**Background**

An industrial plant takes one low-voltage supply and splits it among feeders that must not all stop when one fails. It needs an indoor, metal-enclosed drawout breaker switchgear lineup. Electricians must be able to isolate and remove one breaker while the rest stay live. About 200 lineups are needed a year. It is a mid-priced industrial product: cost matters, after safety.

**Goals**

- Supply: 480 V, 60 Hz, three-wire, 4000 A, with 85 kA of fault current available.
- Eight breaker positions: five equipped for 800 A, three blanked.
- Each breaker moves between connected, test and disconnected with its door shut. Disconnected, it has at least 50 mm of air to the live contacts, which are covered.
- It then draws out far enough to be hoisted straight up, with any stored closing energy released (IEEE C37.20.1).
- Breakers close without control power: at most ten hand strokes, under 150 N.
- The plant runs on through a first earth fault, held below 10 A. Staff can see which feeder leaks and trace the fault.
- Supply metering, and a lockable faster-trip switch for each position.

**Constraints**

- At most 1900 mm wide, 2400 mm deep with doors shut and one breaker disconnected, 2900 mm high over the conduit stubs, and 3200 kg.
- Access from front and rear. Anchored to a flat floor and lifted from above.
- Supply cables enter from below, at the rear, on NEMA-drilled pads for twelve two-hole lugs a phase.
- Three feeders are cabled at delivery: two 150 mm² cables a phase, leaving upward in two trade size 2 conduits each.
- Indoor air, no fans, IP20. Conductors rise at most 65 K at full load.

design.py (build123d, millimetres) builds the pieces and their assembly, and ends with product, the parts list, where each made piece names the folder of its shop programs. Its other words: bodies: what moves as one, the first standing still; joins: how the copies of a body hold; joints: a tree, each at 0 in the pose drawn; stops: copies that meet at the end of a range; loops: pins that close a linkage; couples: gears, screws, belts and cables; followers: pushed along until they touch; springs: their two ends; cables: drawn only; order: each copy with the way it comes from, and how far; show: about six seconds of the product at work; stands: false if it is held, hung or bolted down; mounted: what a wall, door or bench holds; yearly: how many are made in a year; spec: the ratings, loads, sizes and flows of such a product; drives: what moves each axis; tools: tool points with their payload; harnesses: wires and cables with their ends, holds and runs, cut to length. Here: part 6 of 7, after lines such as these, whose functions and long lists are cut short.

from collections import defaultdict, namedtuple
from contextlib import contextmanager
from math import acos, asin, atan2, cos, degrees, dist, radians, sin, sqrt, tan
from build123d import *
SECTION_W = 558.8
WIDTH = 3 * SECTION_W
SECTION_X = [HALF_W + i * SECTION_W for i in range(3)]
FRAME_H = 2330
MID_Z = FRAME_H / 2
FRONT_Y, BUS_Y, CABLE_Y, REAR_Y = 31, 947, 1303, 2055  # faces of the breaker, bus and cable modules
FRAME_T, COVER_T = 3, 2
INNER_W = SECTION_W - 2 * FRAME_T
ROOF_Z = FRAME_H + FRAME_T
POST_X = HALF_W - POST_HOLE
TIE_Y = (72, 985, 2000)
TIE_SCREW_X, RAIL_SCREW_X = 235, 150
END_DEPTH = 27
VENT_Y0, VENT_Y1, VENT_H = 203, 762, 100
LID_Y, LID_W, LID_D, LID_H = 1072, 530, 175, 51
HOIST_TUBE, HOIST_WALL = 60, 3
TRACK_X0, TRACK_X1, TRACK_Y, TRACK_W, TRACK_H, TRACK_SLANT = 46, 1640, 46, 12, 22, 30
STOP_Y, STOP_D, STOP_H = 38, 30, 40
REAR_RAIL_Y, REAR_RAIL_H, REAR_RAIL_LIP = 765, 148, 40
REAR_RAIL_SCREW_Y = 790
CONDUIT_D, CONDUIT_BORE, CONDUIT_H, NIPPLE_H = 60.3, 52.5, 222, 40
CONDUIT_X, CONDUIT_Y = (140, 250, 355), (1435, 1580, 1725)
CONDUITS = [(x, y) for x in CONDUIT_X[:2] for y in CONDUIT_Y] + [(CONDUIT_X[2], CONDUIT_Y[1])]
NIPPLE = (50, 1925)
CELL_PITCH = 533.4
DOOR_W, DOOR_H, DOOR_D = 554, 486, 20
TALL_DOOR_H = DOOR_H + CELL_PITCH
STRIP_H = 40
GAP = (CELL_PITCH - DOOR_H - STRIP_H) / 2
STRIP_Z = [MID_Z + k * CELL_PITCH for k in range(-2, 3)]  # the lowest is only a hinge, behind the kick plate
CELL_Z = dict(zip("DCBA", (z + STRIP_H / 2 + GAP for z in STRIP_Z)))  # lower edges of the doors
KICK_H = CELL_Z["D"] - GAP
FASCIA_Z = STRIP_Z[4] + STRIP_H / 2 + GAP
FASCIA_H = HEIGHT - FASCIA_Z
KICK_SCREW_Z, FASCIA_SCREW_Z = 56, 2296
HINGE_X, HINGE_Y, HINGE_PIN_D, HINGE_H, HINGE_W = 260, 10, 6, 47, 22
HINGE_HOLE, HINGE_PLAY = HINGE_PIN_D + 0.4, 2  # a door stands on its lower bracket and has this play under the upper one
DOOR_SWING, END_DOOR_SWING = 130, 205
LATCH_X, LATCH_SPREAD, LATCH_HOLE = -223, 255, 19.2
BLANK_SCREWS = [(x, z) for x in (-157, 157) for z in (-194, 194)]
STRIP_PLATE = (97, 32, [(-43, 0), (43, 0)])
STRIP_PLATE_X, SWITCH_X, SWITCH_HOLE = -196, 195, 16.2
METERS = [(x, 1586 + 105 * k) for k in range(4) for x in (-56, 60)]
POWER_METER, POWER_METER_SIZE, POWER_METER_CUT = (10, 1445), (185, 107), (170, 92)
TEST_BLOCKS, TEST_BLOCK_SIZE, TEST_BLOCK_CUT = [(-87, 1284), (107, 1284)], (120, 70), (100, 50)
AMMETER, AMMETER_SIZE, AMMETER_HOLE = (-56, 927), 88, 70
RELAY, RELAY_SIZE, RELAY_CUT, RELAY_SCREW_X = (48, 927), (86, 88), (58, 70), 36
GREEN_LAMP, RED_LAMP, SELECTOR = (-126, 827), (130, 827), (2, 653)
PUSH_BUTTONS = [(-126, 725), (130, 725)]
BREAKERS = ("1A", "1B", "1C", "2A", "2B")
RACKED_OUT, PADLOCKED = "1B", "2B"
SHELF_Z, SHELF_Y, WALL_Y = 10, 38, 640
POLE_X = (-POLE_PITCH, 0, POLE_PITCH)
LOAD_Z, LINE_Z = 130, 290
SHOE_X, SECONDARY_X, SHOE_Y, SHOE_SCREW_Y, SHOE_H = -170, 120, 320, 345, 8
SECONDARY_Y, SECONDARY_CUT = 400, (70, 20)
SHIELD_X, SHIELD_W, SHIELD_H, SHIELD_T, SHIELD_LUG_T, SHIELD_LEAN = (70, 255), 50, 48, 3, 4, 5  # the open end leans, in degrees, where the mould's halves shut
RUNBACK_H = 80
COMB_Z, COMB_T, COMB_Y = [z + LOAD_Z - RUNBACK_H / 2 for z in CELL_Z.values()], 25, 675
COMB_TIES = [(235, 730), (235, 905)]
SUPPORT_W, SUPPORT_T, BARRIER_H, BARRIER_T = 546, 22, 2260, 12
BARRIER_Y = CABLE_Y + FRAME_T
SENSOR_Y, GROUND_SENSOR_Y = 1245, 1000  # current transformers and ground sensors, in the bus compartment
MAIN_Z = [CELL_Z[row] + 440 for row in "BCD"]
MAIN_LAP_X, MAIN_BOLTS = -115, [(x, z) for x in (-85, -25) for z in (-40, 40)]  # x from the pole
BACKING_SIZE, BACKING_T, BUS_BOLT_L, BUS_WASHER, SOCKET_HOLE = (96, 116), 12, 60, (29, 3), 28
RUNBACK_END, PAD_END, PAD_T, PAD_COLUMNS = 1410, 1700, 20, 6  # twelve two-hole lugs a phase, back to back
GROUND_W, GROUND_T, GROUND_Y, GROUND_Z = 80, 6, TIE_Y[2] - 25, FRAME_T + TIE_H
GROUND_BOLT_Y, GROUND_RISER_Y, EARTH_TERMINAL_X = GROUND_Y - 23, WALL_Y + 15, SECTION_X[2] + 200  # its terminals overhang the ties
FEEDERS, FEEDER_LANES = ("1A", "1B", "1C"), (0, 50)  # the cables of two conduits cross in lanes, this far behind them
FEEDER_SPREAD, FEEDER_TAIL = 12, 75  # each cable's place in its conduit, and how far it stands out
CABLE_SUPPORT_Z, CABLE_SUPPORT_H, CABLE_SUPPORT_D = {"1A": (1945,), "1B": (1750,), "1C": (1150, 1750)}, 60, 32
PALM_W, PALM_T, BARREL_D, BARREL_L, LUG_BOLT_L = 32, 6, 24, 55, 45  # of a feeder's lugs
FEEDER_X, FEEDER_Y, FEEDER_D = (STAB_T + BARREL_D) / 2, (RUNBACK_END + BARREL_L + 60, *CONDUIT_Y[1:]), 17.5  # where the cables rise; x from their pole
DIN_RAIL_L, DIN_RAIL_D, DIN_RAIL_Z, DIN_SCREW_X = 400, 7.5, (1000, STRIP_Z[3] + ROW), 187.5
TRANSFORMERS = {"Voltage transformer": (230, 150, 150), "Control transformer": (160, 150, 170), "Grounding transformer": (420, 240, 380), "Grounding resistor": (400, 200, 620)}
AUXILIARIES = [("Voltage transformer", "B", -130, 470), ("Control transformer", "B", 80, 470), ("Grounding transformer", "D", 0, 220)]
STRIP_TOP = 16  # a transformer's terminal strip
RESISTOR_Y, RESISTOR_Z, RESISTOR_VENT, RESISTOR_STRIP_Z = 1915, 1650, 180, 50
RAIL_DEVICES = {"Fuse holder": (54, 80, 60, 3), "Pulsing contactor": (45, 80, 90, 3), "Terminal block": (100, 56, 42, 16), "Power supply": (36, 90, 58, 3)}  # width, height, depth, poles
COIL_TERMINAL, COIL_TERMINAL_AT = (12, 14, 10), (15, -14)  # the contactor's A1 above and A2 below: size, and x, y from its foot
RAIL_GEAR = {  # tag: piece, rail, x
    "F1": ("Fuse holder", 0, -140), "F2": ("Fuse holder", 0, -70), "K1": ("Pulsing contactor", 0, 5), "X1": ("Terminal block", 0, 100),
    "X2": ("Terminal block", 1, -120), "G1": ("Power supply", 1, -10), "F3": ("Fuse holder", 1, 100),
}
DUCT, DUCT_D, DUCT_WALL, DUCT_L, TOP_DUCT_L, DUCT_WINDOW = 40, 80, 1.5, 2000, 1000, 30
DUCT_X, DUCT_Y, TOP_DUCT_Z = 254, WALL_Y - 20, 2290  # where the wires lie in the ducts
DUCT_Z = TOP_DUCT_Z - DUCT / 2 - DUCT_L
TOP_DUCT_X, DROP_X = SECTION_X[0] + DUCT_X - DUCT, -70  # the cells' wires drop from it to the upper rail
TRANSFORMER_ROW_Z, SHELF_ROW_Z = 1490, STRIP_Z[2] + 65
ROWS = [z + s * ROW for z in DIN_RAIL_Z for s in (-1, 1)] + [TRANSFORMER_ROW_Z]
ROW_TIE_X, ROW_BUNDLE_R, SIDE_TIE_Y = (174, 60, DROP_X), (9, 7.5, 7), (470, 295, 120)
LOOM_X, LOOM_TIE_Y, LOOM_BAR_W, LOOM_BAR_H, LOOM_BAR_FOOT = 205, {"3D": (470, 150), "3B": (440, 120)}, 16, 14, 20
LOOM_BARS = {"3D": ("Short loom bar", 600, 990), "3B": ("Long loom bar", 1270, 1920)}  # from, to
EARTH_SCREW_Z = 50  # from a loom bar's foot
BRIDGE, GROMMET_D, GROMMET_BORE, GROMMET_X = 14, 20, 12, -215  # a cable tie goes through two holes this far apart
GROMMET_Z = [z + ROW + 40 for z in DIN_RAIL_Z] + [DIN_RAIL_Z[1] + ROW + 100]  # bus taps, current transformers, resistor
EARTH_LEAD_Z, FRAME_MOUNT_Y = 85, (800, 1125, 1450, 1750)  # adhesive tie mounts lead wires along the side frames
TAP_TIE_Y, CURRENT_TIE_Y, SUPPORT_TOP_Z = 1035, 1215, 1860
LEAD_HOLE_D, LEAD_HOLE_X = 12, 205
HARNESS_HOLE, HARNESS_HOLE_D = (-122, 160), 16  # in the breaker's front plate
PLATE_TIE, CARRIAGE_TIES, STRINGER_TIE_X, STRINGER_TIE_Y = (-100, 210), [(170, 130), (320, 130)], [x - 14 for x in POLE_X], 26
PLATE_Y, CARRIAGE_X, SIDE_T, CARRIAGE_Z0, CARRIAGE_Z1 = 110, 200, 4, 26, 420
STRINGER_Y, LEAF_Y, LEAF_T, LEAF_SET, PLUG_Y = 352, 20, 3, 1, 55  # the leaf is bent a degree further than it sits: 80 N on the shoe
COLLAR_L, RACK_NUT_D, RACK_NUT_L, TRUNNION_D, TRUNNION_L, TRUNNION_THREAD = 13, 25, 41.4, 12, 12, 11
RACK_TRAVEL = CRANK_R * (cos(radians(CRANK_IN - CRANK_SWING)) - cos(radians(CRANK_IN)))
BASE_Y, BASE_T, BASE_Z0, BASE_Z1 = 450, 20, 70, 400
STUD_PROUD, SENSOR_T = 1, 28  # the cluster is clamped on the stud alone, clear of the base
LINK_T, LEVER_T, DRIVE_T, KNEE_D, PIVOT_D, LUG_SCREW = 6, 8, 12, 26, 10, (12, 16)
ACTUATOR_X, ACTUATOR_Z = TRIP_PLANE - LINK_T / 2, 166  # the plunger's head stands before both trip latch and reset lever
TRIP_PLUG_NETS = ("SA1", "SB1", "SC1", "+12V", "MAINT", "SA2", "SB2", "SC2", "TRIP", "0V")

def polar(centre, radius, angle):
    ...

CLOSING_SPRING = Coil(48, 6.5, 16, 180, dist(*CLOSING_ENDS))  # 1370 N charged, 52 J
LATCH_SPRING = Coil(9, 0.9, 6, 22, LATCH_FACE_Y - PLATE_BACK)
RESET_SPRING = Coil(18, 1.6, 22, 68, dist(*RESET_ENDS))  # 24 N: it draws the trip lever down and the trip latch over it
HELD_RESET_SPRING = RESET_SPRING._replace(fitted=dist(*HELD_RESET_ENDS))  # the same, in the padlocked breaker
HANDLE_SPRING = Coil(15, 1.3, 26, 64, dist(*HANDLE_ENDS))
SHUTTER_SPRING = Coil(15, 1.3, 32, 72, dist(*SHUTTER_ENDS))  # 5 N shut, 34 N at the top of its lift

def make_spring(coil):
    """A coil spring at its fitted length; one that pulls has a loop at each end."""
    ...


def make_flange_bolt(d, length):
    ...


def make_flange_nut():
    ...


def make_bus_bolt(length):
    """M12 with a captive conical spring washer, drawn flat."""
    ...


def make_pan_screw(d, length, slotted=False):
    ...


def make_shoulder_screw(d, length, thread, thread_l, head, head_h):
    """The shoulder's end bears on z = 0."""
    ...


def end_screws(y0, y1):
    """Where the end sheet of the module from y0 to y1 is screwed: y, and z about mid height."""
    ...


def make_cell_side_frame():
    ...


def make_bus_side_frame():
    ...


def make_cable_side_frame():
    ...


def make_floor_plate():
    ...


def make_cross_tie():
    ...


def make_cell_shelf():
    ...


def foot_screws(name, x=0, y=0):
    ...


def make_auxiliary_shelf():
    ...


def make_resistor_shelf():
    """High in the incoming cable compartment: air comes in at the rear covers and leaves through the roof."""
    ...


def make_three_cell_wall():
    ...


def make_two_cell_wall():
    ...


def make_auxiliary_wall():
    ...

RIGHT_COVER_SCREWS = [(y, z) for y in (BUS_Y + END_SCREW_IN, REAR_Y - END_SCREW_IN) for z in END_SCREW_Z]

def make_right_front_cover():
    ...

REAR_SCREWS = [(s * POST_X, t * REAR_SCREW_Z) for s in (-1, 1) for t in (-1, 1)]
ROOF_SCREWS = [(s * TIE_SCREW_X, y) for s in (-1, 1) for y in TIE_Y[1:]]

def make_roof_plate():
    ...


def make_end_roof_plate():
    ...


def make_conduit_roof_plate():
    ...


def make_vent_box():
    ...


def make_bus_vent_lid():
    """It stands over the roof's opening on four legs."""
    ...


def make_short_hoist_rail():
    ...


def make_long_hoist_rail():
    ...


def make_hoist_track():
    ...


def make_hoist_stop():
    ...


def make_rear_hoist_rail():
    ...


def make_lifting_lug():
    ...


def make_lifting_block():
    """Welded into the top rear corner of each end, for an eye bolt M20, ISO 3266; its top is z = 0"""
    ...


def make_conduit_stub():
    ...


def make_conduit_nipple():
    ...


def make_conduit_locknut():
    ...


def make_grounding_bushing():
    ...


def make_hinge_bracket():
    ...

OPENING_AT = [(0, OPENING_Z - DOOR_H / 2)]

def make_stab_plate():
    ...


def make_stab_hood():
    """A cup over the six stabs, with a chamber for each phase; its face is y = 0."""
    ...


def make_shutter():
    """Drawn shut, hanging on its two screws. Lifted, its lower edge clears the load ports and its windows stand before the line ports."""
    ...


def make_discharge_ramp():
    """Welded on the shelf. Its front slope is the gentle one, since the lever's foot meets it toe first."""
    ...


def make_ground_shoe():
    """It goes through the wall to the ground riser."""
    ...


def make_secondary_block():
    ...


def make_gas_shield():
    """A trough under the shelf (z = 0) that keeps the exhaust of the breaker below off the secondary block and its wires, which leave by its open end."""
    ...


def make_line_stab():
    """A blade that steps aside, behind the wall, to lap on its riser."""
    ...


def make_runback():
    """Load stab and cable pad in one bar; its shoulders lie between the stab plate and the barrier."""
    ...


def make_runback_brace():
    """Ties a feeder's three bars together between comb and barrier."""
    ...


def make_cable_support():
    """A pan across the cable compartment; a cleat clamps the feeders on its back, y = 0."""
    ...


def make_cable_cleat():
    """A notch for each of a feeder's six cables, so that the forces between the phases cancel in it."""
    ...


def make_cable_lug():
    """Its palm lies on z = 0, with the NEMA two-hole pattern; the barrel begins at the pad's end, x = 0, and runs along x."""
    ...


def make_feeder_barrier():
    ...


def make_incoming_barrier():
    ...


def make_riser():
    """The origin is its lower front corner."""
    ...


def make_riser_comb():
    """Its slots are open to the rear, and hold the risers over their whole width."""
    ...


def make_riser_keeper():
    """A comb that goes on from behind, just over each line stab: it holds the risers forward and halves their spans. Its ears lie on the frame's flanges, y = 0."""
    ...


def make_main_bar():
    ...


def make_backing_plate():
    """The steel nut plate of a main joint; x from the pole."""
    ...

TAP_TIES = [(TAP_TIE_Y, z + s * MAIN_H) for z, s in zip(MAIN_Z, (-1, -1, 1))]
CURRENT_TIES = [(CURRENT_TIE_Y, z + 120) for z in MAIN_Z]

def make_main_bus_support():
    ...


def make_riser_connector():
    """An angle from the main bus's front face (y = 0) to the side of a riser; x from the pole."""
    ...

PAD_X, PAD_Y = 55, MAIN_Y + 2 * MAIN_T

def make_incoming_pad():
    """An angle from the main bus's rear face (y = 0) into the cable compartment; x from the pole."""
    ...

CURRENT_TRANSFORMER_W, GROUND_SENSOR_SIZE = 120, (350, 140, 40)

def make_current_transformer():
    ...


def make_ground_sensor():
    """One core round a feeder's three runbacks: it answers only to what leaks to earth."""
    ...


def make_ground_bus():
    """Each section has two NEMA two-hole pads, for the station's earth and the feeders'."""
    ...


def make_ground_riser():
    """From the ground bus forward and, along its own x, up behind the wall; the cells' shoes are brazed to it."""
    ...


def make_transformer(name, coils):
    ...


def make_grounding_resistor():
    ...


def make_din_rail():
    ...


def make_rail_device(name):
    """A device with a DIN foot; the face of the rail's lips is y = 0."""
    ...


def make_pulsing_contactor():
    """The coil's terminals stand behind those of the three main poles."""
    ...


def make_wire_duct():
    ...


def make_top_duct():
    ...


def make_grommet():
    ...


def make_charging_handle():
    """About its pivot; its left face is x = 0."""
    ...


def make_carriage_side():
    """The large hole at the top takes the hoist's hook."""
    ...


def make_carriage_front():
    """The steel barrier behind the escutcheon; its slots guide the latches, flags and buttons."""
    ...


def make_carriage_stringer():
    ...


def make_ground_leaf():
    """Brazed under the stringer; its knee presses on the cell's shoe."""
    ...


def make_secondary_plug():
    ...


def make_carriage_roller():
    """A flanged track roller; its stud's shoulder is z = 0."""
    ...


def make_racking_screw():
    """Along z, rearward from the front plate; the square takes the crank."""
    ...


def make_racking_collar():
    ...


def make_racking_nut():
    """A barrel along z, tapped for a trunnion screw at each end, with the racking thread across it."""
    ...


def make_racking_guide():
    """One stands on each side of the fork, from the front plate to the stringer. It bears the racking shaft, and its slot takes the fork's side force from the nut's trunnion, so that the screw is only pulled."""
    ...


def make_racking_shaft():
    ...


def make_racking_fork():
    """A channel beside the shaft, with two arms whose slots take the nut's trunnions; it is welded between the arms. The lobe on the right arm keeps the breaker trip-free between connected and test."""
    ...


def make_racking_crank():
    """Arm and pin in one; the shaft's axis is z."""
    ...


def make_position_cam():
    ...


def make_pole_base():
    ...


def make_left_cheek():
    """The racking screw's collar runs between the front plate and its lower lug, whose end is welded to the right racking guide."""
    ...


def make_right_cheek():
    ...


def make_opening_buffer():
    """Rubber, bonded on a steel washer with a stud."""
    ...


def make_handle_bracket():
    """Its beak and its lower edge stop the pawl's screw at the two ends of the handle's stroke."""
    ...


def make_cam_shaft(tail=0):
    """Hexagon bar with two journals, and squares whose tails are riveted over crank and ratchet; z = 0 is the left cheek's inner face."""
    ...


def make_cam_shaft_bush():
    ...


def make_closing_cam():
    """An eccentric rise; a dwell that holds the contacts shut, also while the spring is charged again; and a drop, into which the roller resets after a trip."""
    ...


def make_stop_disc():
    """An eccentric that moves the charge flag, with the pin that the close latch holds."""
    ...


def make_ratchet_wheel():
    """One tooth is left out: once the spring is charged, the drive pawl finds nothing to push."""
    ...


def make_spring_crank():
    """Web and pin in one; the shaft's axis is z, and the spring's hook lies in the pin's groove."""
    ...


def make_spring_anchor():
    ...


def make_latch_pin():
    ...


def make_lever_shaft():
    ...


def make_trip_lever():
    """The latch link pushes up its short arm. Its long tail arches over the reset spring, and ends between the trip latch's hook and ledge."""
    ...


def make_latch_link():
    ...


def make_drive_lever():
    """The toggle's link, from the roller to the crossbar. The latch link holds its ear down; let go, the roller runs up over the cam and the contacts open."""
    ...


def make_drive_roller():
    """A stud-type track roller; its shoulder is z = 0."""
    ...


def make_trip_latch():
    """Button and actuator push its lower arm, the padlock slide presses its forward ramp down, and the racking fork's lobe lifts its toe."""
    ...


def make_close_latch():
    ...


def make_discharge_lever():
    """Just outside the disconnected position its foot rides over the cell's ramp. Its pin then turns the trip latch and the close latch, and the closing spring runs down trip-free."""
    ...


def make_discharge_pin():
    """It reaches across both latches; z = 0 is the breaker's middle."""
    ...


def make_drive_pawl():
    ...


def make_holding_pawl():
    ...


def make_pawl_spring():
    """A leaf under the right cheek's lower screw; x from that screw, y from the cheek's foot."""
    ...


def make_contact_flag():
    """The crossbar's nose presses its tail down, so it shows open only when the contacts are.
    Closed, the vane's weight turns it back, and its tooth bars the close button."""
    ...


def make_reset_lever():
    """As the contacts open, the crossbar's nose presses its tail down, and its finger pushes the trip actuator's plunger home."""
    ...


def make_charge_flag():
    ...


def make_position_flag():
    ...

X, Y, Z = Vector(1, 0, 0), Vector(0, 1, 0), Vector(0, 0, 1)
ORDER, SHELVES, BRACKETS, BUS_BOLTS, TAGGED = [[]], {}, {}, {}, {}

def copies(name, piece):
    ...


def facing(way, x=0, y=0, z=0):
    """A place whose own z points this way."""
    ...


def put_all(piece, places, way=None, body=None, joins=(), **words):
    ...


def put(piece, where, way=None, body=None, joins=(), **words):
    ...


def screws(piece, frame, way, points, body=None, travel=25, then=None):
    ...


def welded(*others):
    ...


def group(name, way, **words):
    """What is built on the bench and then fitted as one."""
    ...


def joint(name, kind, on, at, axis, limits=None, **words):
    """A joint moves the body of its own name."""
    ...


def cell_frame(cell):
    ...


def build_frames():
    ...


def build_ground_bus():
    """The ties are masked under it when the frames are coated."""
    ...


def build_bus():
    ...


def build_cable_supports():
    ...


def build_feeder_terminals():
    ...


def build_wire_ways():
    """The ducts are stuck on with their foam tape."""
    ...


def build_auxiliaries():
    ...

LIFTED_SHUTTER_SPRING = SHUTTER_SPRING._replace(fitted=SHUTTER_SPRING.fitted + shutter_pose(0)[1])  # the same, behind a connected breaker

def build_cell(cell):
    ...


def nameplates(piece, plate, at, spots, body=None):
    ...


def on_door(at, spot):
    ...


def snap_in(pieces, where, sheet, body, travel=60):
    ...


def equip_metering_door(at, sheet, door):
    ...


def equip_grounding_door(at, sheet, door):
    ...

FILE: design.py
def build_door(cell, piece):
    tall = cell[0] == "3"
    height = TALL_DOOR_H if tall else DOOR_H
    at = cell_frame(cell) * Pos(0, 0, height / 2)
    hinge = at * Pos(HINGE_X, HINGE_Y, 0)
    latches = {f"lower latch {cell}": -LATCH_SPREAD, f"upper latch {cell}": LATCH_SPREAD} if tall else {f"latch {cell}": 0}
    door = joint(f"door {cell}", "hinge", "frame", hinge, Z, (0, END_DOOR_SWING if tall else DOOR_SWING), after=dict.fromkeys(latches, 90))
    with group(door, [X * 9, -Y * 250]):
        sheet = put(piece, at, body=door)
        if piece == "Blank door":
            opening = at * Pos(0, 0, OPENING_AT[0][1])
            put("Blank plate", opening, -Y * 20, door)
            screws("Screw M4x8", opening, -Y, [(x, -COVER_T, z) for x, z in BLANK_SCREWS], door)
        elif tall:
            bar, low, _ = LOOM_BARS[cell]
            foot = Pos(SECTION_X[2] + LOOM_X, COVER_T, low)
            put(bar, foot, Y * 30, door, welded(sheet))
            TAGGED["earth " + cell] = screws("Screw M4x8", foot, Y, [(0, LOOM_BAR_H, EARTH_SCREW_Z)], door)[0]
            (equip_metering_door if piece == "Metering door" else equip_grounding_door)(Pos(SECTION_X[2], 0, 0), sheet, door)
        for name, z in latches.items():
            where = on_door(at, (LATCH_X, z))
            barrel = put("Latch barrel", where, -Y * 30, door, [(sheet, "snap")])
            handle = put("Latch wing knob" if piece == "Blank door" else "Latch lever", where, -Y * 50, name)
            put("Latch cam", where, Y * 30, name)
            joint(name, "hinge", door, where, -Y, (0, 90), holds_by=[barrel, handle])
    for s in (-1, 1):
        bracket = BRACKETS[int(cell[0]) - 1, STRIP_Z["DCBA".index(cell[1]) + (s > 0) * (1 + tall)]]
        put("Hinge pin", hinge * facing(Z * s, z=s * (height / 2 + GAP + (STRIP_H - HINGE_H) / 2 + FRAME_T + (s > 0) * HINGE_PLAY)), [Z * s * 13, -Y * 40], joins=[(bracket, "press")])


def build_front():
    for index, x in enumerate(SECTION_X):
        levels = STRIP_Z if index < 2 else STRIP_Z[::2]
        for row in "DCBA" if index < 2 else "DB":
            cell = f"{index + 1}{row}"
            build_door(cell, {"3B": "Metering door", "3D": "Grounding door"}.get(cell, "Breaker door" if cell in BREAKERS else "Blank door"))
        for z in levels[1:]:
            at = Pos(x, 0, z)
            strip = put("Cell strip" if index < 2 else "Auxiliary strip", at, -Y * 50)
            nameplates("Cell nameplate", STRIP_PLATE, at, [(STRIP_PLATE_X, 0)])
            if index < 2:
                snap_in(("Maintenance switch", "Switch guard"), on_door(at, (SWITCH_X, 0)), strip, None)
        put("Kick plate", Pos(x, 0, KICK_H / 2), -Y * 50)
        put("Fascia", Pos(x, 0, FASCIA_Z + FASCIA_H / 2), -Y * 50)
        screws("Front screw", Pos(x, 0, 0), -Y, [(s * POST_X, 0, z) for z in levels[1:] + [KICK_SCREW_Z, FASCIA_SCREW_Z] for s in (-1, 1)], travel=45)


def build_roof():
    for index, x in enumerate(SECTION_X):
        at = Pos(x, 0, ROOF_Z)
        with group(f"roof {index + 1}", Z * 100):
            roof = put(("Conduit roof plate", "Roof plate", "End roof plate")[index], at * Pos(0, 0, -FRAME_T))
            put("Vent box", at * Pos(0, VENT_Y0, 0), Z * 20, joins=welded(roof))
            put("Bus vent lid", at * Pos(0, LID_Y, 0), Z * 20, joins=welded(roof))
        screws("Bolt M6x16", at, Z, [(*p, 0) for p in ROOF_SCREWS])
    with group("hoist rail", Z * 100):
        short = put("Short hoist rail", Pos(0, FRONT_Y, ROOF_Z))
        track = put("Hoist track", Pos(TRACK_X0, TRACK_Y, ROOF_Z + HOIST_TUBE), Z * 20, joins=welded(short))
        put("Long hoist rail", Pos(SECTION_W, FRONT_Y, ROOF_Z), -Z * 70, joins=welded(track))
        put("Hoist stop", Pos(1, STOP_Y, ROOF_Z + HOIST_TUBE), Z * 30, joins=welded(short))
    screws("Bolt M6x16", Pos(), -Z, [(x + s * RAIL_SCREW_X, TIE_Y[0], FRAME_H - FRAME_T) for x in SECTION_X for s in (-1, 1)], travel=60, then=-Y * 100)
    put("Rear hoist rail", Pos(0, REAR_RAIL_Y, ROOF_Z), Z * 120)
    screws("Bolt M6x16", Pos(), Z, [(x, REAR_RAIL_SCREW_Y, ROOF_Z + FRAME_T) for x in SECTION_X])
    for piece, spots, height in (("Conduit stub", CONDUITS, CONDUIT_H), ("Conduit nipple", [NIPPLE], NIPPLE_H)):
        put_all(piece, [Pos(*p, ROOF_Z) for p in spots], Z * 30)
        put_all("Conduit locknut", [Pos(*p, FRAME_H) for p in spots], [-Z * 60, X * 30, Y * 700])
        put_all("Grounding bushing", [Pos(*p, ROOF_Z + 10 + height) * Rot(0, 0, 135 if k % 3 == 2 else -60) for k, p in enumerate(spots)], Z * 30)


def build_covers():
    at = Pos(0, 0, MID_Z)
    for piece, y0, y1 in (("Front end sheet", 0, BUS_Y), ("Middle end sheet", BUS_Y, CABLE_Y), ("Rear end sheet", CABLE_Y, REAR_Y)):
        put(piece, at * Pos(-END_DEPTH, y0, 0), -X * 50)
        screws("End screw", at, -X, [(-END_DEPTH, *p) for p in end_screws(y0, y1)], travel=40)
    put("Right end cover", at * Pos(WIDTH, BUS_Y, 0), X * 50)
    screws("Bolt M6x16", at, X, [(WIDTH + COVER_T, *p) for p in RIGHT_COVER_SCREWS])
    for at in (Pos(x, REAR_Y, z) for x in SECTION_X for z in (0.5 * MID_Z, 1.5 * MID_Z)):
        put("Rear cover", at, Y * 50)
        screws("Bolt M6x16", at, Y, [(x, COVER_T, z) for x, z in REAR_SCREWS])


# ---- Wiring
HARNESSES = []
FEEDER, POWER, CURRENT, CONTROL = "150 mm2 600 V flex black", "AWG12 600 V black", "AWG12 600 V flex grey", "AWG14 600 V flex grey"
SIGNAL, FINE, EARTH = "AWG18 600 V flex blue", "AWG22 white", "AWG12 flex green-yellow"
PHASES = "ABC"
CELLS = [section + row for section in "12" for row in "ABCD"]


def harness(name, after):
    HARNESSES.append({"name": name, "after": after, "ends": {}, "holds": {}, "runs": [], "wires": []})


def end(name, copy, by, at, out, row, pitch, **words):
    HARNESSES[-1]["ends"][name] = {**({"on": copy} if copy else {}), "by": by, "at": at.position, "out": out, "row": row, "pitch": pitch, **words}
    return name


def hold(name, at, along, **by):
    """A cable tie, a grommet or, without either, a breakout in a duct."""
    HARNESSES[-1]["holds"][name] = {**by, "at": at.position, "along": along}
    return name


def run(*way, cover=None, duct=None, dressed=False):
    """Ends and holds, with the free lengths between them and the places where the fitter leads the wires."""
    words = {"via": [item.position if isinstance(item, Location) else item for item in way], "cover": cover, "in": duct, "dressed": dressed}
    HARNESSES[-1]["runs"].append({word: value for word, value in words.items() if value})


def wire(net, size, amps, *pins):
    """From each pin to the next."""
    HARNESSES[-1]["wires"].extend([net, a, b, size, amps] for a, b in zip(pins, pins[1:]))


def auxiliary(x, y, z):
    return Pos(SECTION_X[2] + x, y, z)


def rail_end(tag, way):
    """The upper or the lower terminals of a device on a rail."""
    name, rail, x = RAIL_GEAR[tag]
    width, height, depth, poles = RAIL_DEVICES[name]
    at = auxiliary(x, WALL_Y - DIN_RAIL_D - 0.4 * depth, DIN_RAIL_Z[rail] + way * height / 2)
    return end(tag + ("t" if way > 0 else "b"), TAGGED[tag], "ferrule", at, Z * way, X, width / poles)


def coil_end(way):
    """The pulsing contactor's A1 (above) or A2 (below)."""
    (name, rail, x), (u, v) = RAIL_GEAR["K1"], COIL_TERMINAL_AT
    at = auxiliary(x + u, WALL_Y - DIN_RAIL_D + v, DIN_RAIL_Z[rail] + way * (RAIL_DEVICES[name][1] / 2 + COIL_TERMINAL[2]))
    return end("K1 A1" if way > 0 else "K1 A2", TAGGED["K1"], "ferrule", at, Z * way, X, 0)


def strip_end(tag, name, aside=0):
    _, row, x, y = next(item for item in AUXILIARIES if item[0] == name)
    return end(tag, name + "-1", "ferrule", auxiliary(x + aside, y, CELL_Z[row] + SHELF_Z + TRANSFORMERS[name][2] + STRIP_TOP), Z, X, 16)


def door_end(name, copy, spot, depth, pitch=12):
    return end(name, copy, "ferrule", auxiliary(spot[0], depth, spot[1]), Y, X, pitch)


def wire_breaker(cell):
    n, at = BREAKERS.index(cell) + 1, cell_frame(cell) * Pos(0, -RACK_TRAVEL * (cell == RACKED_OUT), 0)
    harness("Breaker " + cell, f"Trip actuator-{n}")
    HARNESSES[-1]["ends"]["board"] = {"board": f"Trip board-{n}", "ref": "J1", "fitted_in_place": True}
    end("coil", f"Trip actuator-{n}", "lead", at * Pos(ACTUATOR_X - 13, PLATE_Y - 25, ACTUATOR_Z), -X, Y, 3)
    end("plug", f"Secondary plug-{n}", "lead", at * Pos(SECONDARY_X + 25, STRINGER_Y + PLUG_Y - SECONDARY_CUT[1] / 2, CARRIAGE_Z0 + 12), -Y, X, 4)
    hold("plate", at * Pos(PLATE_TIE[0], PLATE_Y - 4, PLATE_TIE[1]), Z, tie=f"Carriage front-{n}")
    sides = [hold(f"side {k}", at * Pos(4 - CARRIAGE_X, *p), Y, tie=f"Carriage side-{2 * n - 1}") for k, p in enumerate(CARRIAGE_TIES, 1)]
    run("board", 170, "plate", 83, "coil")
    run("plate", 173, at * Pos(HARNESS_HOLE[0], PLATE_Y, HARNESS_HOLE[1]), sides[0], 151, sides[1], 153, "tie A", cover="sleeve")
    run("tie A", 128, "tie B", 128, "tie C", 44, "plug")
    for phase, x, tie_x in zip(PHASES, POLE_X, STRINGER_TIE_X):
        hold("tie " + phase, at * Pos(tie_x, STRINGER_Y + STRINGER_TIE_Y, CARRIAGE_Z0 + SIDE_T + 3.5), X, tie=f"Carriage stringer-{n}")
        end(phase, f"Current sensor-{3 * n - 2 + PHASES.index(phase)}", "lead", at * Pos(x + 20, BASE_Y - SENSOR_T, LOAD_Z - 40), -Y, X, 3)
        run("tie " + phase, 97, phase)
    for k, net in enumerate(TRIP_PLUG_NETS):
        wire(net, FINE, 0.2, f"board.{k + 1}", f"{[*PHASES, 'coil', 'plug'][k % 5]}.{k // 5 + 1}")

def wire_stack(index, trunk):
    """At each strip a branch leaves the duct: to its switch, and to the secondary block and the ground sensor of the cell above."""
    section, supply = str(index + 1), ("G1t.1", "G1t.2")
    for k, (row, above, z) in enumerate(zip("ABCD", " ABC", STRIP_Z[:0:-1])):
        cell, fed, at = section + row, section + above, Pos(SECTION_X[index], 0, z)
        duct = hold("duct " + cell, at * Pos(DUCT_X, DUCT_Y, 20), Z)
        ties = [hold(f"side {cell}/{y}", at * Pos(INNER_W / 2 - 5.5, y, 0), Y, tie=f"Cell side frame-{2 * index + 2}") for y in SIDE_TIE_Y]
        switch = end("S" + cell, f"Maintenance switch-{4 * index + 4 - k}", "solder", at * Pos(SWITCH_X, 28, 0), Y, X, 4)
        if k:
            run(trunk, round(CELL_PITCH + 1), duct, duct="Wire duct-" + section)
        else:
            run(*trunk, duct, duct=None if index else "Top duct-1")
        run(duct, 195, at * Pos(DUCT_X - DUCT / 2 - 6, DUCT_Y - 50, 0), ties[0], 176, ties[1], 176, ties[2], 165, switch, cover="ties")
        wire("+24V", SIGNAL, 0.1, supply[0], switch + ".1")
        wire("0V", SIGNAL, 0.1, supply[1], *[f"X{fed}.2"] * (fed in BREAKERS), switch + ".3")
        trunk, supply = duct, (switch + ".1", switch + ".3")
        if fed in BREAKERS:
            n, home = BREAKERS.index(fed) + 1, cell_frame(fed)
            block = end("X" + fed, f"Secondary block-{n}", "ferrule", home * Pos(SECONDARY_X + 24, SECONDARY_Y, SHELF_Z - 16), -Z, X, 12)
            sensor = end("T" + fed, f"Ground sensor-{n}", "ferrule", home * Pos(GROUND_SENSOR_SIZE[0] / 2, GROUND_SENSOR_Y, LOAD_Z - 30), X, Y, 10)
            run(ties[0], 198, *(at * Pos(x, SECONDARY_Y, 0) for x in (SHIELD_X[1] - 5, SECONDARY_X + 70)), block)
            combs = [hold(f"comb {fed}/{y}", home * Pos(x, y, LOAD_Z - (RUNBACK_H + COMB_T) / 2 - 3.5), Y, tie=f"Riser comb-{4 * index + 5 - k}") for x, y in COMB_TIES]
            run(duct, 220, at * Pos(LEAD_HOLE_X + 10, DUCT_Y, 0), at * Pos(LEAD_HOLE_X, WALL_Y, 0), combs[0], 176, combs[1], 145, sensor, cover="sleeve")
            wire("MAINT " + fed, SIGNAL, 0.01, f"S{fed}.2", block + ".1")
            for pin in (1, 2):
                wire(f"G{fed}-{pin}", SIGNAL, 0.001, f"{sensor}.{pin}", f"X2t.{2 * CELLS.index(fed) + pin}")


def wire_cells():
    """24 V to each maintenance switch and on to its breaker; each ground sensor's pair to the terminals of its meter."""
    harness("Cells", "@control rail 2")
    hold("top", Pos(SECTION_X[1] + DUCT_X + 15, DUCT_Y, TOP_DUCT_Z), X)
    hold("drop", auxiliary(DROP_X, WALL_Y - 9, GROMMET_Z[1]), Z, tie="Auxiliary wall-1")
    wire_stack(0, ("top", 608, Pos(SECTION_X[0] + DUCT_X + 15, DUCT_Y, TOP_DUCT_Z)))
    wire_stack(1, ("top", 47))
    run("top", 565, auxiliary(DROP_X - DUCT, DUCT_Y, TOP_DUCT_Z), auxiliary(DROP_X, DUCT_Y, TOP_DUCT_Z - DUCT / 2), "drop", cover="ties")
    for tag in ("X2", "G1"):
        run("drop", 125, rail_end(tag, 1))


def wire_feeder(cell, y, conduit_y):
    """Two cables a phase, their lugs back to back on the pad; each conduit takes all three phases."""
    harness("Feeder " + cell, TAGGED[cell, 1][-1])
    for s, x, lane in zip((-1, 1), CONDUIT_X, FEEDER_LANES):
        for k, (phase, pole, copy, angle) in enumerate(zip(PHASES, POLE_X, TAGGED[cell, s], (150, 270, 30)), 1):
            at = cell_frame(cell) * Pos(pole + s * FEEDER_X, 0, LOAD_Z)
            mouth = Pos(*polar((x, conduit_y), FEEDER_SPREAD, s * angle), ROOF_Z)
            lug = end(f"lug {phase}{x}", f"Runback-{3 * BREAKERS.index(cell) + k}", "ring M12", at * Pos(0, RUNBACK_END + BARREL_L), Y, X * s, 0, drawn=copy, mm2=150)
            tail = end(f"load {phase}{x}", None, "open", mouth * Pos(0, 0, CONDUIT_H + FEEDER_TAIL), -Z, X, 0)
            way = [lug, 0, at * Pos(0, y)]  # a dressed cable is cut to the length of its way
            for z in CABLE_SUPPORT_Z[cell]:
                way += [hold(f"cleat {phase}{x}/{z}", Pos(at.position.X, y, z), Z, by=TAGGED[cell, z]), 0]
            run(*way, Pos(mouth.position.X, conduit_y + lane, ROOF_Z - 200), mouth * Pos(0, 0, -80), tail, dressed=True)
            wire(f"{cell} T{phase}", FEEDER, 200, lug + ".1", tail + ".1")


def on_support(name, y, z, along):
    return hold(name, auxiliary(SUPPORT_T + 5 - INNER_W / 2, y, z), along, tie="Main bus support-3")


def wire_bus_taps():
    """The unfused leads from the main bus keep to themselves."""
    harness("Bus taps", "@control rail 1")
    for k, (phase, x, z, tie_at) in enumerate(zip(PHASES, POLE_X, MAIN_Z, TAP_TIES), 1):
        upper = tie_at[1] > z
        u, v = MAIN_BOLTS[upper]
        end(phase, BUS_BOLTS[SECTION_X[2], z][upper], "ring M12", auxiliary(x + u, PAD_Y + PAD_T, z + v), Z if upper else -Z, Y, 0)
        run(phase, (185, 290, 380)[k - 1], on_support("tie " + phase, *tie_at, Z))
        for fuse in ("F1t", "F2t"):
            wire("L" + phase, POWER, 3.3, phase + ".1", f"{fuse}.{k}")
    hold("wall", auxiliary(GROMMET_X, WALL_Y, GROMMET_Z[0]), Y, by="Grommet-1")
    run("tie C", 236, "tie B", 505, "wall", cover="sleeve")
    run("tie A", 595, "wall", cover="sleeve")
    run("wall", 150, rail_end("F1", 1))
    run("wall", 215, rail_end("F2", 1))


def wire_row(z, ends):
    """A bundle that leaves the duct and is tied along the wall; ends: each with the number of the tie where it branches off, and its length."""
    count = 1 + max(k for _, k, _ in ends)
    ties = [hold(f"row {z:.0f}/{k}", auxiliary(ROW_TIE_X[k], WALL_Y - ROW_BUNDLE_R[k], z), X, tie="Auxiliary wall-1") for k in range(count)]
    run(f"duct {z:.0f}", 85, ties[0], cover="ties")
    for k in range(1, count):
        run(ties[k - 1], ROW_TIE_X[k - 1] - ROW_TIE_X[k] + 1, ties[k], cover="ties")
    for name, k, length in ends:
        run(ties[k], length, name, cover="ties")


def wire_loom(cell, exit_z, heights, radii):
    """Along the shelf between the two doors, in a free loop beside the hinge, then tied along the door's bar; radii: the bundle's at the first two ties."""
    over = 1 if cell == "3B" else -1
    z = CELL_Z["B"] + SHELF_Z - FRAME_T / 2 + over * (radii[0] + FRAME_T / 2)
    shelf = [hold(f"shelf {cell}/{k}", auxiliary(LOOM_X, y, z), Y, tie=SHELVES["3B"]) for k, y in enumerate(LOOM_TIE_Y[cell])]
    bar, foot, _ = LOOM_BARS[cell]
    ties = [hold(f"door {v:.0f}", auxiliary(LOOM_X, COVER_T + LOOM_BAR_H + radius, v), Z, tie=bar + "-1") for v, radius in zip(heights, [*radii] + [7] * 4)]
    run(f"duct {exit_z:.0f}", DUCT_Y - LOOM_TIE_Y[cell][0] + 30, auxiliary(LOOM_X + 15, DUCT_Y - 30, exit_z), shelf[0], 321, shelf[1], 410, ties[0], cover="spiral")
    for a, b, low, high in zip(ties, ties[1:], heights, heights[1:]):
        run(a, abs(high - low) + 2, b, cover="ties")
    end("PE" + cell, TAGGED["earth " + cell], "ring M4", auxiliary(LOOM_X, COVER_T + LOOM_BAR_H, foot + EARTH_SCREW_Z), -X, Y, 0)
    wire("PE", EARTH, 0, f"X1b.{10 + over}", f"PE{cell}.1")
    return ties


def along_frames(hand, x, z, radius, length):
    """Rearward on adhesive tie mounts, and through the barrier's hole at x."""
    frames = [f"{module} side frame-{5 + (hand > 0)}" for module in ("Cell", "Bus", "Cable", "Cable")]
    mounts = [hold(f"mount {hand}/{y}", auxiliary(hand * (INNER_W / 2 - radius), y, z), Y, by="glue", on=frame) for y, frame in zip(FRAME_MOUNT_Y, frames)]
    return [mounts[0], length, auxiliary(x, BUS_Y, z), mounts[1], length, auxiliary(x, BARRIER_Y + BARRIER_T / 2, z), mounts[2], 301, mounts[3]]


def wire_auxiliaries():
    harness("Auxiliary", "@door 3B")
    levels = sorted(ROWS + [STRIP_Z[1], STRIP_Z[2], SHELF_ROW_Z])
    for z in levels:
        hold(f"duct {z:.0f}", auxiliary(DUCT_X, DUCT_Y, z), Z)
    for low, high in zip(levels, levels[1:]):
        run(f"duct {low:.0f}", round(high - low + 1), f"duct {high:.0f}", duct="Wire duct-3")
    _, row, x, y = AUXILIARIES[1]
    end("frame", TAGGED["Control transformer foot"], "ring M6", auxiliary(*foot_screws("Control transformer", x, y)[1], CELL_Z[row] + SHELF_Z + FRAME_T), X, Z, 0)
    run(f"duct {SHELF_ROW_Z:.0f}", 183, "frame")
    mounts = [hold(f"side {y}", auxiliary(INNER_W / 2 - 4.5, y, STRIP_Z[1]), Y, by="glue", on="Cell side frame-6") for y in (440, 260)]  # adhesive tie mounts
    run(f"duct {STRIP_Z[1]:.0f}", 220, auxiliary(DUCT_X - DUCT / 2 - 8, DUCT_Y - 50, STRIP_Z[1]), mounts[0], 181, mounts[1], 245, strip_end("T1", "Grounding transformer", 100), cover="ties")
    wire_row(ROWS[0], [(rail_end("X1", -1), 0, 110), (rail_end("K1", -1), 1, 95), (coil_end(-1), 1, 70), (rail_end("F2", -1), 1, 165), (rail_end("F1", -1), 2, 100)])
    wire_row(ROWS[1], [(rail_end("X1", 1), 0, 110), (rail_end("K1", 1), 1, 95), (coil_end(1), 1, 70)])
    wire_row(ROWS[2], [(rail_end("F3", -1), 0, 105), (rail_end("G1", -1), 1, 100), (rail_end("X2", -1), 2, 100)])
    wire_row(ROWS[3], [(rail_end("F3", 1), 0, 105), (hold("wall", auxiliary(GROMMET_X, WALL_Y, GROMMET_Z[1]), Y, by="Grommet-2"), 2, 175),
                       (hold("resistor wall", auxiliary(GROMMET_X, WALL_Y, GROMMET_Z[2]), Y, by="Grommet-3"), 2, 210)])
    strip = auxiliary(-TRANSFORMERS["Grounding resistor"][0] / 2 - STRIP_TOP, RESISTOR_Y, RESISTOR_Z + RESISTOR_STRIP_Z)
    drop = [auxiliary(12 - INNER_W / 2, RESISTOR_Y - back, z) for back, z in ((60, GROMMET_Z[2] - 40), (0, RESISTOR_Z + RESISTOR_STRIP_Z + 70))]
    run("resistor wall", 180, *along_frames(-1, GROMMET_X, GROMMET_Z[2], 5.5, 360), 420, *drop, end("R1", "Grounding resistor-1", "ferrule", strip, -X, Y, 24), cover="sleeve")
    under = [auxiliary(DUCT_X, DUCT_Y, DUCT_Z - 20), auxiliary(DUCT_X - 5, DUCT_Y - 15, EARTH_LEAD_Z + 25), auxiliary(LEAD_HOLE_X, DUCT_Y - 5, EARTH_LEAD_Z), auxiliary(LEAD_HOLE_X, WALL_Y + 10, EARTH_LEAD_Z)]
    end("earth", TAGGED["earth"], "ring M6", Pos(EARTH_TERMINAL_X, GROUND_BOLT_Y, GROUND_Z + GROUND_T), -Y, Z, 0)
    run(f"duct {STRIP_Z[1]:.0f}", 810, *under, *along_frames(1, LEAD_HOLE_X, EARTH_LEAD_Z, 3.5, 375), 220, "earth", cover="sleeve")
    wire_row(TRANSFORMER_ROW_Z, [(strip_end("T3", "Control transformer"), 0, 260), (strip_end("T2", "Voltage transformer"), 2, 260)])

    # Supplies. On X1, 1 to 3 are bridged (line), so are 4 to 7 (neutral), 8 to 13 (earth), and 14 and 15.
    for k, phase in enumerate(PHASES, 1):
        wire("G" + phase, CONTROL, 3.3, f"F1b.{k}", f"T1.{k}")
        wire("P" + phase, CONTROL, 3.2, f"F2b.{k}", f"T2.{k}", *[f"T3.{k}"] * (k < 3))
    wire("X1", CURRENT, 8.3, "T3.3", "F3b.3")
    wire("L", CURRENT, 8.3, "F3t.3", "X1t.1")
    wire("N", CURRENT, 8.3, "T3.4", "X1t.4")
    wire("N>PE", EARTH, 0, "X1t.7", "frame.1")
    wire("PE", EARTH, 0, "frame.1", "X1t.8")
    wire("PE", EARTH, 0, "T2.5", "X1t.9")
    wire("PE", EARTH, 10, "X1b.12", "earth.1")
    for k, (net, size, pin) in enumerate((("L", CONTROL, 2), ("N", CONTROL, 5), ("PE", EARTH, 10)), 1):
        wire(net, size, 0.3, f"X1t.{pin}", f"G1b.{k}")
    wire_metering()
    wire_grounding()


def wire_metering():
    rows = sorted({z for _, z in METERS})
    _, first, *ties = wire_loom("3B", SHELF_ROW_Z, [POWER_METER[1] + 20, POWER_METER[1] + 70] + [z - 15 for z in rows], (11, 14))
    crest = auxiliary(LOOM_X - 20, 45, POWER_METER[1] + 110)
    run(first, 335, crest, "PE3B")
    for k, (cell, spot) in enumerate(zip(CELLS, sorted(METERS, key=lambda p: (p[0], -p[1])))):
        meter = door_end("P" + cell, f"Ground meter-{METERS.index(spot) + 1}", spot, 42, 24)
        run(ties[rows.index(spot[1])], 330 if spot[0] < 0 else 185, meter, cover="twisted")
        for pin in (1, 2):
            wire(f"G{cell}-{pin}", SIGNAL, 0.001, f"X2b.{2 * k + pin}", f"{meter}.{pin}")
    run(first, 315, crest, door_end("P1", "Power meter-1", POWER_METER, 105), cover="ties")
    for k, (name, spot) in enumerate(zip(("XI", "XV"), TEST_BLOCKS)):
        run(first, (550, 390)[k], crest, door_end(name, f"Test block-{k + 1}", spot, 45, 7.5), cover="ties")
    for k, (phase, x, z, tie_at) in enumerate(zip(PHASES, POLE_X, MAIN_Z, CURRENT_TIES)):
        lead = end("CT" + phase, f"Current transformer-{k + 1}", "ferrule", auxiliary(x + PAD_X - CURRENT_TRANSFORMER_W / 2, SENSOR_Y, z + 60), -X, Y, 10)
        run(lead, (155, 290, 430)[k], on_support("tie " + phase, *tie_at, Z), cover="sleeve")
        for pin in (1, 2):
            wire(f"I{phase}{pin}", CURRENT, 5, f"{lead}.{pin}", f"XI.{2 * k + pin}")
            wire(f"I{phase}{pin}", CURRENT, 5, f"XI.{2 * k + pin + 6}", f"P1.{2 * k + pin}")
        wire(f"I{phase}2>PE", EARTH, 0, f"XI.{2 * k + 2}", ("X1t.12", "X1t.13", "X1b.13")[k])  # each secondary is earthed once, on the transformer's side of the test block
    run("tie C", 535, "tie B", 535, "tie A", 245, on_support("over", TAP_TIE_Y, SUPPORT_TOP_Z, Y), 420, "wall", cover="sleeve")
    wire("VA", CONTROL, 0.1, "T2.4", "F3b.1")
    wire("VC", CONTROL, 0.1, "T2.6", "F3b.2")
    for k, (net, pin) in enumerate((("V1", "F3t.1"), ("PE", "X1t.11"), ("V3", "F3t.2")), 1):
        wire(net, CONTROL, 0.1, pin, f"XV.{k}")
        wire(net, CONTROL, 0.1, f"XV.{k + 3}", f"P1.{k + 6}")
    wire("L", CONTROL, 0.1, "X1t.3", "P1.10")
    wire("N", CONTROL, 0.1, "X1t.6", "P1.11")


def wire_grounding():
    """The zigzag's star point goes to earth through resistor, ammeter and relay; to find a fault, the contactor pulses a part of the resistor short."""
    ties = wire_loom("3D", STRIP_Z[2], [RELAY[1] + 10, RED_LAMP[1] + 55, PUSH_BUTTONS[0][1] + 55, SELECTOR[1] + 55], (7, 7))
    run(ties[0], 245, door_end("K2", "Ground relay-1", RELAY, 100, 6), cover="ties")
    run(ties[0], 360, door_end("P2", "Ammeter-1", AMMETER, 36, 24))
    run(ties[1], 130, door_end("red", "Red lamp-1", RED_LAMP, 52))
    run(ties[1], 425, door_end("green", "Green lamp-1", GREEN_LAMP, 52))
    run(ties[2], 425, door_end("reset", "Push button body-1", PUSH_BUTTONS[0], 52))
    run(ties[2], 130, door_end("test", "Push button body-2", PUSH_BUTTONS[1], 52))
    run(ties[3], 265, door_end("pulse", "Selector body-1", SELECTOR, 52))
    run(ties[3], 77, "PE3D")
    for net, *pins in (("STAR", "T1.4", "R1.1"), ("TAP", "R1.2", "K1t.1"), ("R", "R1.3", "X1t.14"), ("R", "K1b.1", "X1b.14"), ("R", "X1b.15", "P2.1"), ("RA", "P2.2", "K2.3"), ("PE", "K2.4", "X1b.8")):
        wire(net, CURRENT, 10, *pins)
    wire("L", CONTROL, 0.2, "X1b.1", "K2.1", "test.1", "reset.1")
    wire("N", CONTROL, 0.2, "X1b.4", "K2.2", "red.2", "green.2")
    for pin, name in enumerate(("green.1", "red.1", "reset.2", "test.2", "pulse.1"), 5):
        wire(name[:-2].upper(), CONTROL, 0.1, f"K2.{pin}", name)
    wire("COIL", CONTROL, 0.1, "pulse.2", "K1 A1.1")
    wire("N", CONTROL, 0.1, "K1 A2.1", "X1b.5")


# ---- The lineup
build_frames()
build_ground_bus()
build_bus()
build_cable_supports()
build_wire_ways()
build_roof()
build_feeder_terminals()
build_auxiliaries()
for cell_name in BREAKERS:
    build_cell(cell_name)
    wire_breaker(cell_name)
build_front()
build_covers()
for feeder in zip(FEEDERS, FEEDER_Y, CONDUIT_Y):
    wire_feeder(*feeder)
wire_bus_taps()
wire_cells()
wire_auxiliaries()

if __name__ == "__main__":
    assembly = Compound(children=[
        *copies("Floor plate", make_floor_plate()),  # Floor plate
        *copies("Cell side frame", make_cell_side_frame()),  # Cell side frame
        *copies("Bus side frame", make_bus_side_frame()),  # Bus side frame
        *copies("Cable side frame", make_cable_side_frame()),  # Cable side frame
        *copies("Cross tie", make_cross_tie()),  # Cross tie
        *copies("Three-cell wall", make_three_cell_wall()),  # Three-cell wall
        *copies("Cell shelf", make_cell_shelf()),  # Cell shelf
        *copies("Discharge ramp", make_discharge_ramp()),  # Discharge ramp
        *copies("Lifting lug", make_lifting_lug()),  # Lifting lug
        *copies("Lifting block", make_lifting_block()),  # Lifting block
        *copies("Cable support", make_cable_support()),  # Cable support
        *copies("Resistor shelf", make_resistor_shelf()),  # Resistor shelf
        *copies("Hinge bracket", make_hinge_bracket()),  # Hinge bracket
        *copies("Two-cell wall", make_two_cell_wall()),  # Two-cell wall
        *copies("Auxiliary wall", make_auxiliary_wall()),  # Auxiliary wall
        *copies("Auxiliary shelf", make_auxiliary_shelf()),  # Auxiliary shelf
        *copies("Bolt M8x20", make_flange_bolt(8, 20)),  # Bolt M8x20
        *copies("Bolt M8x30", make_flange_bolt(8, 30)),  # Bolt M8x30
        *copies("Nut M12", make_flange_nut()),  # Nut M12
        *copies("Right front cover", make_right_front_cover()),  # Right front cover
        *copies("Bolt M6x16", make_flange_bolt(6, 16)),  # Bolt M6x16
        *copies("Riser comb", make_riser_comb()),  # Riser comb
        *copies("Riser keeper", make_riser_keeper()),  # Riser keeper
        *copies("Riser", make_riser()),  # Riser
        *copies("Riser connector", make_riser_connector()),  # Riser connector
        *copies("Bolt M12x30", make_flange_bolt(12, 30)),  # Bolt M12x30
        *copies("Line stab", make_line_stab()),  # Line stab
        *copies("Ground sensor", make_ground_sensor()),  # Ground sensor
        *copies("Stab plate", make_stab_plate()),  # Stab plate
        *copies("Stab hood", make_stab_hood()),  # Stab hood
        *copies("Bolt M6x35", make_flange_bolt(6, 35)),  # Bolt M6x35
        *copies("Runback", make_runback()),  # Runback
        *copies("Runback brace", make_runback_brace()),  # Runback brace
        *copies("Main bus support", make_main_bus_support()),  # Main bus support
        *copies("Bolt M6x25", make_flange_bolt(6, 25)),  # Bolt M6x25
        *copies("Main bar", make_main_bar()),  # Main bar
        *copies("Backing plate", make_backing_plate()),  # Backing plate
        *copies("Bus bolt", make_bus_bolt(BUS_BOLT_L)),  # Bus bolt
        *copies("Incoming pad", make_incoming_pad()),  # Incoming pad
        *copies("Current transformer", make_current_transformer()),  # Current transformer
        *copies("Cable lug", make_cable_lug()),  # Cable lug
        *copies("Lug bolt", make_bus_bolt(LUG_BOLT_L)),  # Lug bolt
        *copies("Cable cleat", make_cable_cleat()),  # Cable cleat
        *copies("Feeder barrier", make_feeder_barrier()),  # Feeder barrier
        *copies("Incoming barrier", make_incoming_barrier()),  # Incoming barrier
        *copies("Ground bus", make_ground_bus()),  # Ground bus
        *copies("Ground riser", make_ground_riser()),  # Ground riser
        *copies("Wire duct", make_wire_duct()),  # Wire duct
        *copies("Top duct", make_top_duct()),  # Top duct
        *copies("Grommet", make_grommet()),  # Grommet
        *copies("Conduit roof plate", make_conduit_roof_plate()),  # Conduit roof plate
        *copies("Vent box", make_vent_box()),  # Vent box
        *copies("Bus vent lid", make_bus_vent_lid()),  # Bus vent lid
        *copies("Roof plate", make_roof_plate()),  # Roof plate
        *copies("End roof plate", make_end_roof_plate()),  # End roof plate
        *copies("Short hoist rail", make_short_hoist_rail()),  # Short hoist rail
        *copies("Hoist track", make_hoist_track()),  # Hoist track
        *copies("Long hoist rail", make_long_hoist_rail()),  # Long hoist rail
        *copies("Hoist stop", make_hoist_stop()),  # Hoist stop
        *copies("Rear hoist rail", make_rear_hoist_rail()),  # Rear hoist rail
        *copies("Conduit stub", make_conduit_stub()),  # Conduit stub
        *copies("Conduit locknut", make_conduit_locknut()),  # Conduit locknut
        *copies("Grounding bushing", make_grounding_bushing()),  # Grounding bushing
        *copies("Conduit nipple", make_conduit_nipple()),  # Conduit nipple
        *copies("Voltage transformer", make_transformer("Voltage transformer", 2)),  # Voltage transformer
        *copies("Control transformer", make_transformer("Control transformer", 1)),  # Control transformer
        *copies("Grounding resistor", make_grounding_resistor()),  # Grounding resistor
        *copies("Grounding transformer", make_transformer("Grounding transformer", 3)),  # Grounding transformer
        *copies("DIN rail", make_din_rail()),  # DIN rail
        *copies("Fuse holder", make_rail_device("Fuse holder")),  # Fuse holder
        *copies("Pulsing contactor", make_pulsing_contactor()),  # Pulsing contactor
        *copies("Terminal block", make_rail_device("Terminal block")),  # Terminal block
        *copies("Screw M4x8", make_pan_screw(4, 8)),  # Screw M4x8
        *copies("Power supply", make_rail_device("Power supply")),  # Power supply
        *copies("Shutter spring", make_spring(SHUTTER_SPRING)),  # Shutter spring
        *copies("Lifted shutter spring", make_spring(LIFTED_SHUTTER_SPRING)),  # Lifted shutter spring
        *copies("Shutter", make_shutter()),  # Shutter
        *copies("Pivot screw", make_shoulder_screw(PIVOT_D, LINK_T + 0.5, 8, 11, 16, 3.5)),  # Pivot screw
        *copies("Ground shoe", make_ground_shoe()),  # Ground shoe
        *copies("Screw M6x8", make_pan_screw(6, 8)),  # Screw M6x8
        *copies("Screw M6x10", make_pan_screw(6, 10)),  # Screw M6x10
        *copies("Secondary block", make_secondary_block()),  # Secondary block
        *copies("Gas shield", make_gas_shield()),  # Gas shield
        *copies("Carriage front", make_carriage_front()),  # Carriage front
        *copies("Handle bracket", make_handle_bracket()),  # Handle bracket
        *copies("Carriage side", make_carriage_side()),  # Carriage side
        *copies("Carriage stringer", make_carriage_stringer()),  # Carriage stringer
        *copies("Racking shaft", make_racking_shaft()),  # Racking shaft
        *copies("Racking fork", make_racking_fork()),  # Racking fork
        *copies("Position cam", make_position_cam()),  # Position cam
        *copies("Racking crank", make_racking_crank()),  # Racking crank
        *copies("Racking nut", make_racking_nut()),  # Racking nut
        *copies("Racking guide", make_racking_guide()),  # Racking guide
        *copies("Trunnion screw", make_shoulder_screw(TRUNNION_D, TRUNNION_L, 10, TRUNNION_THREAD, 18, 4)),  # Trunnion screw
        *copies("Left cheek", make_left_cheek()),  # Left cheek
        *copies("Racking screw", make_racking_screw()),  # Racking screw
        *copies("Racking collar", make_racking_collar()),  # Racking collar
        *copies("Carriage roller", make_carriage_roller()),  # Carriage roller
        *copies("Ground leaf", make_ground_leaf()),  # Ground leaf
        *copies("Secondary plug", make_secondary_plug()),  # Secondary plug
        *copies("Cam shaft bush", make_cam_shaft_bush()),  # Cam shaft bush
        *copies("Cam shaft", make_cam_shaft()),  # Cam shaft
        *copies("Closing cam", make_closing_cam()),  # Closing cam
        *copies("Stop disc", make_stop_disc()),  # Stop disc
        *copies("Trip latch", make_trip_latch()),  # Trip latch
        *copies("Close latch", make_close_latch()),  # Close latch
        *copies("Discharge lever", make_discharge_lever()),  # Discharge lever
        *copies("Discharge pin", make_discharge_pin()),  # Discharge pin
        *copies("Lever shaft", make_lever_shaft()),  # Lever shaft
        *copies("Trip lever", make_trip_lever()),  # Trip lever
        *copies("Latch link", make_latch_link()),  # Latch link
        *copies("Drive roller", make_drive_roller()),  # Drive roller
        *copies("Drive lever", make_drive_lever()),  # Drive lever
        *copies("Contact flag", make_contact_flag()),  # Contact flag
        *copies("Reset lever", make_reset_lever()),  # Reset lever
        *copies("Charge flag", make_charge_flag()),  # Charge flag
        *copies("Position flag", make_position_flag()),  # Position flag
        *copies("Latch pin", make_latch_pin()),  # Latch pin
        *copies("Spring anchor", make_spring_anchor()),  # Spring anchor
        *copies("Right cheek", make_right_cheek()),  # Right cheek
        *copies("Opening buffer", make_opening_buffer()),  # Opening buffer
        *copies("Ratchet wheel", make_ratchet_wheel()),  # Ratchet wheel
        *copies("Holding pawl", make_holding_pawl()),  # Holding pawl
        *copies("Spring crank", make_spring_crank()),  # Spring crank
        *copies("Closing spring", make_spring(CLOSING_SPRING)),  # Closing spring
        *copies("Latch spring", make_spring(LATCH_SPRING)),  # Latch spring
        *copies("Reset spring", make_spring(RESET_SPRING)),  # Reset spring
        *copies("Held reset spring", make_spring(HELD_RESET_SPRING)),  # Held reset spring
        *copies("Pawl spring", make_pawl_spring()),  # Pawl spring
        *copies("Charging handle", make_charging_handle()),  # Charging handle
        *copies("Drive pawl", make_drive_pawl()),  # Drive pawl
        *copies("Handle screw", make_shoulder_screw(12, 30, 10, 16, 18, 9)),  # Handle screw
        *copies("Handle spring", make_spring(HANDLE_SPRING)),  # Handle spring

        *copies("Pole base", make_pole_base()),  # Pole base
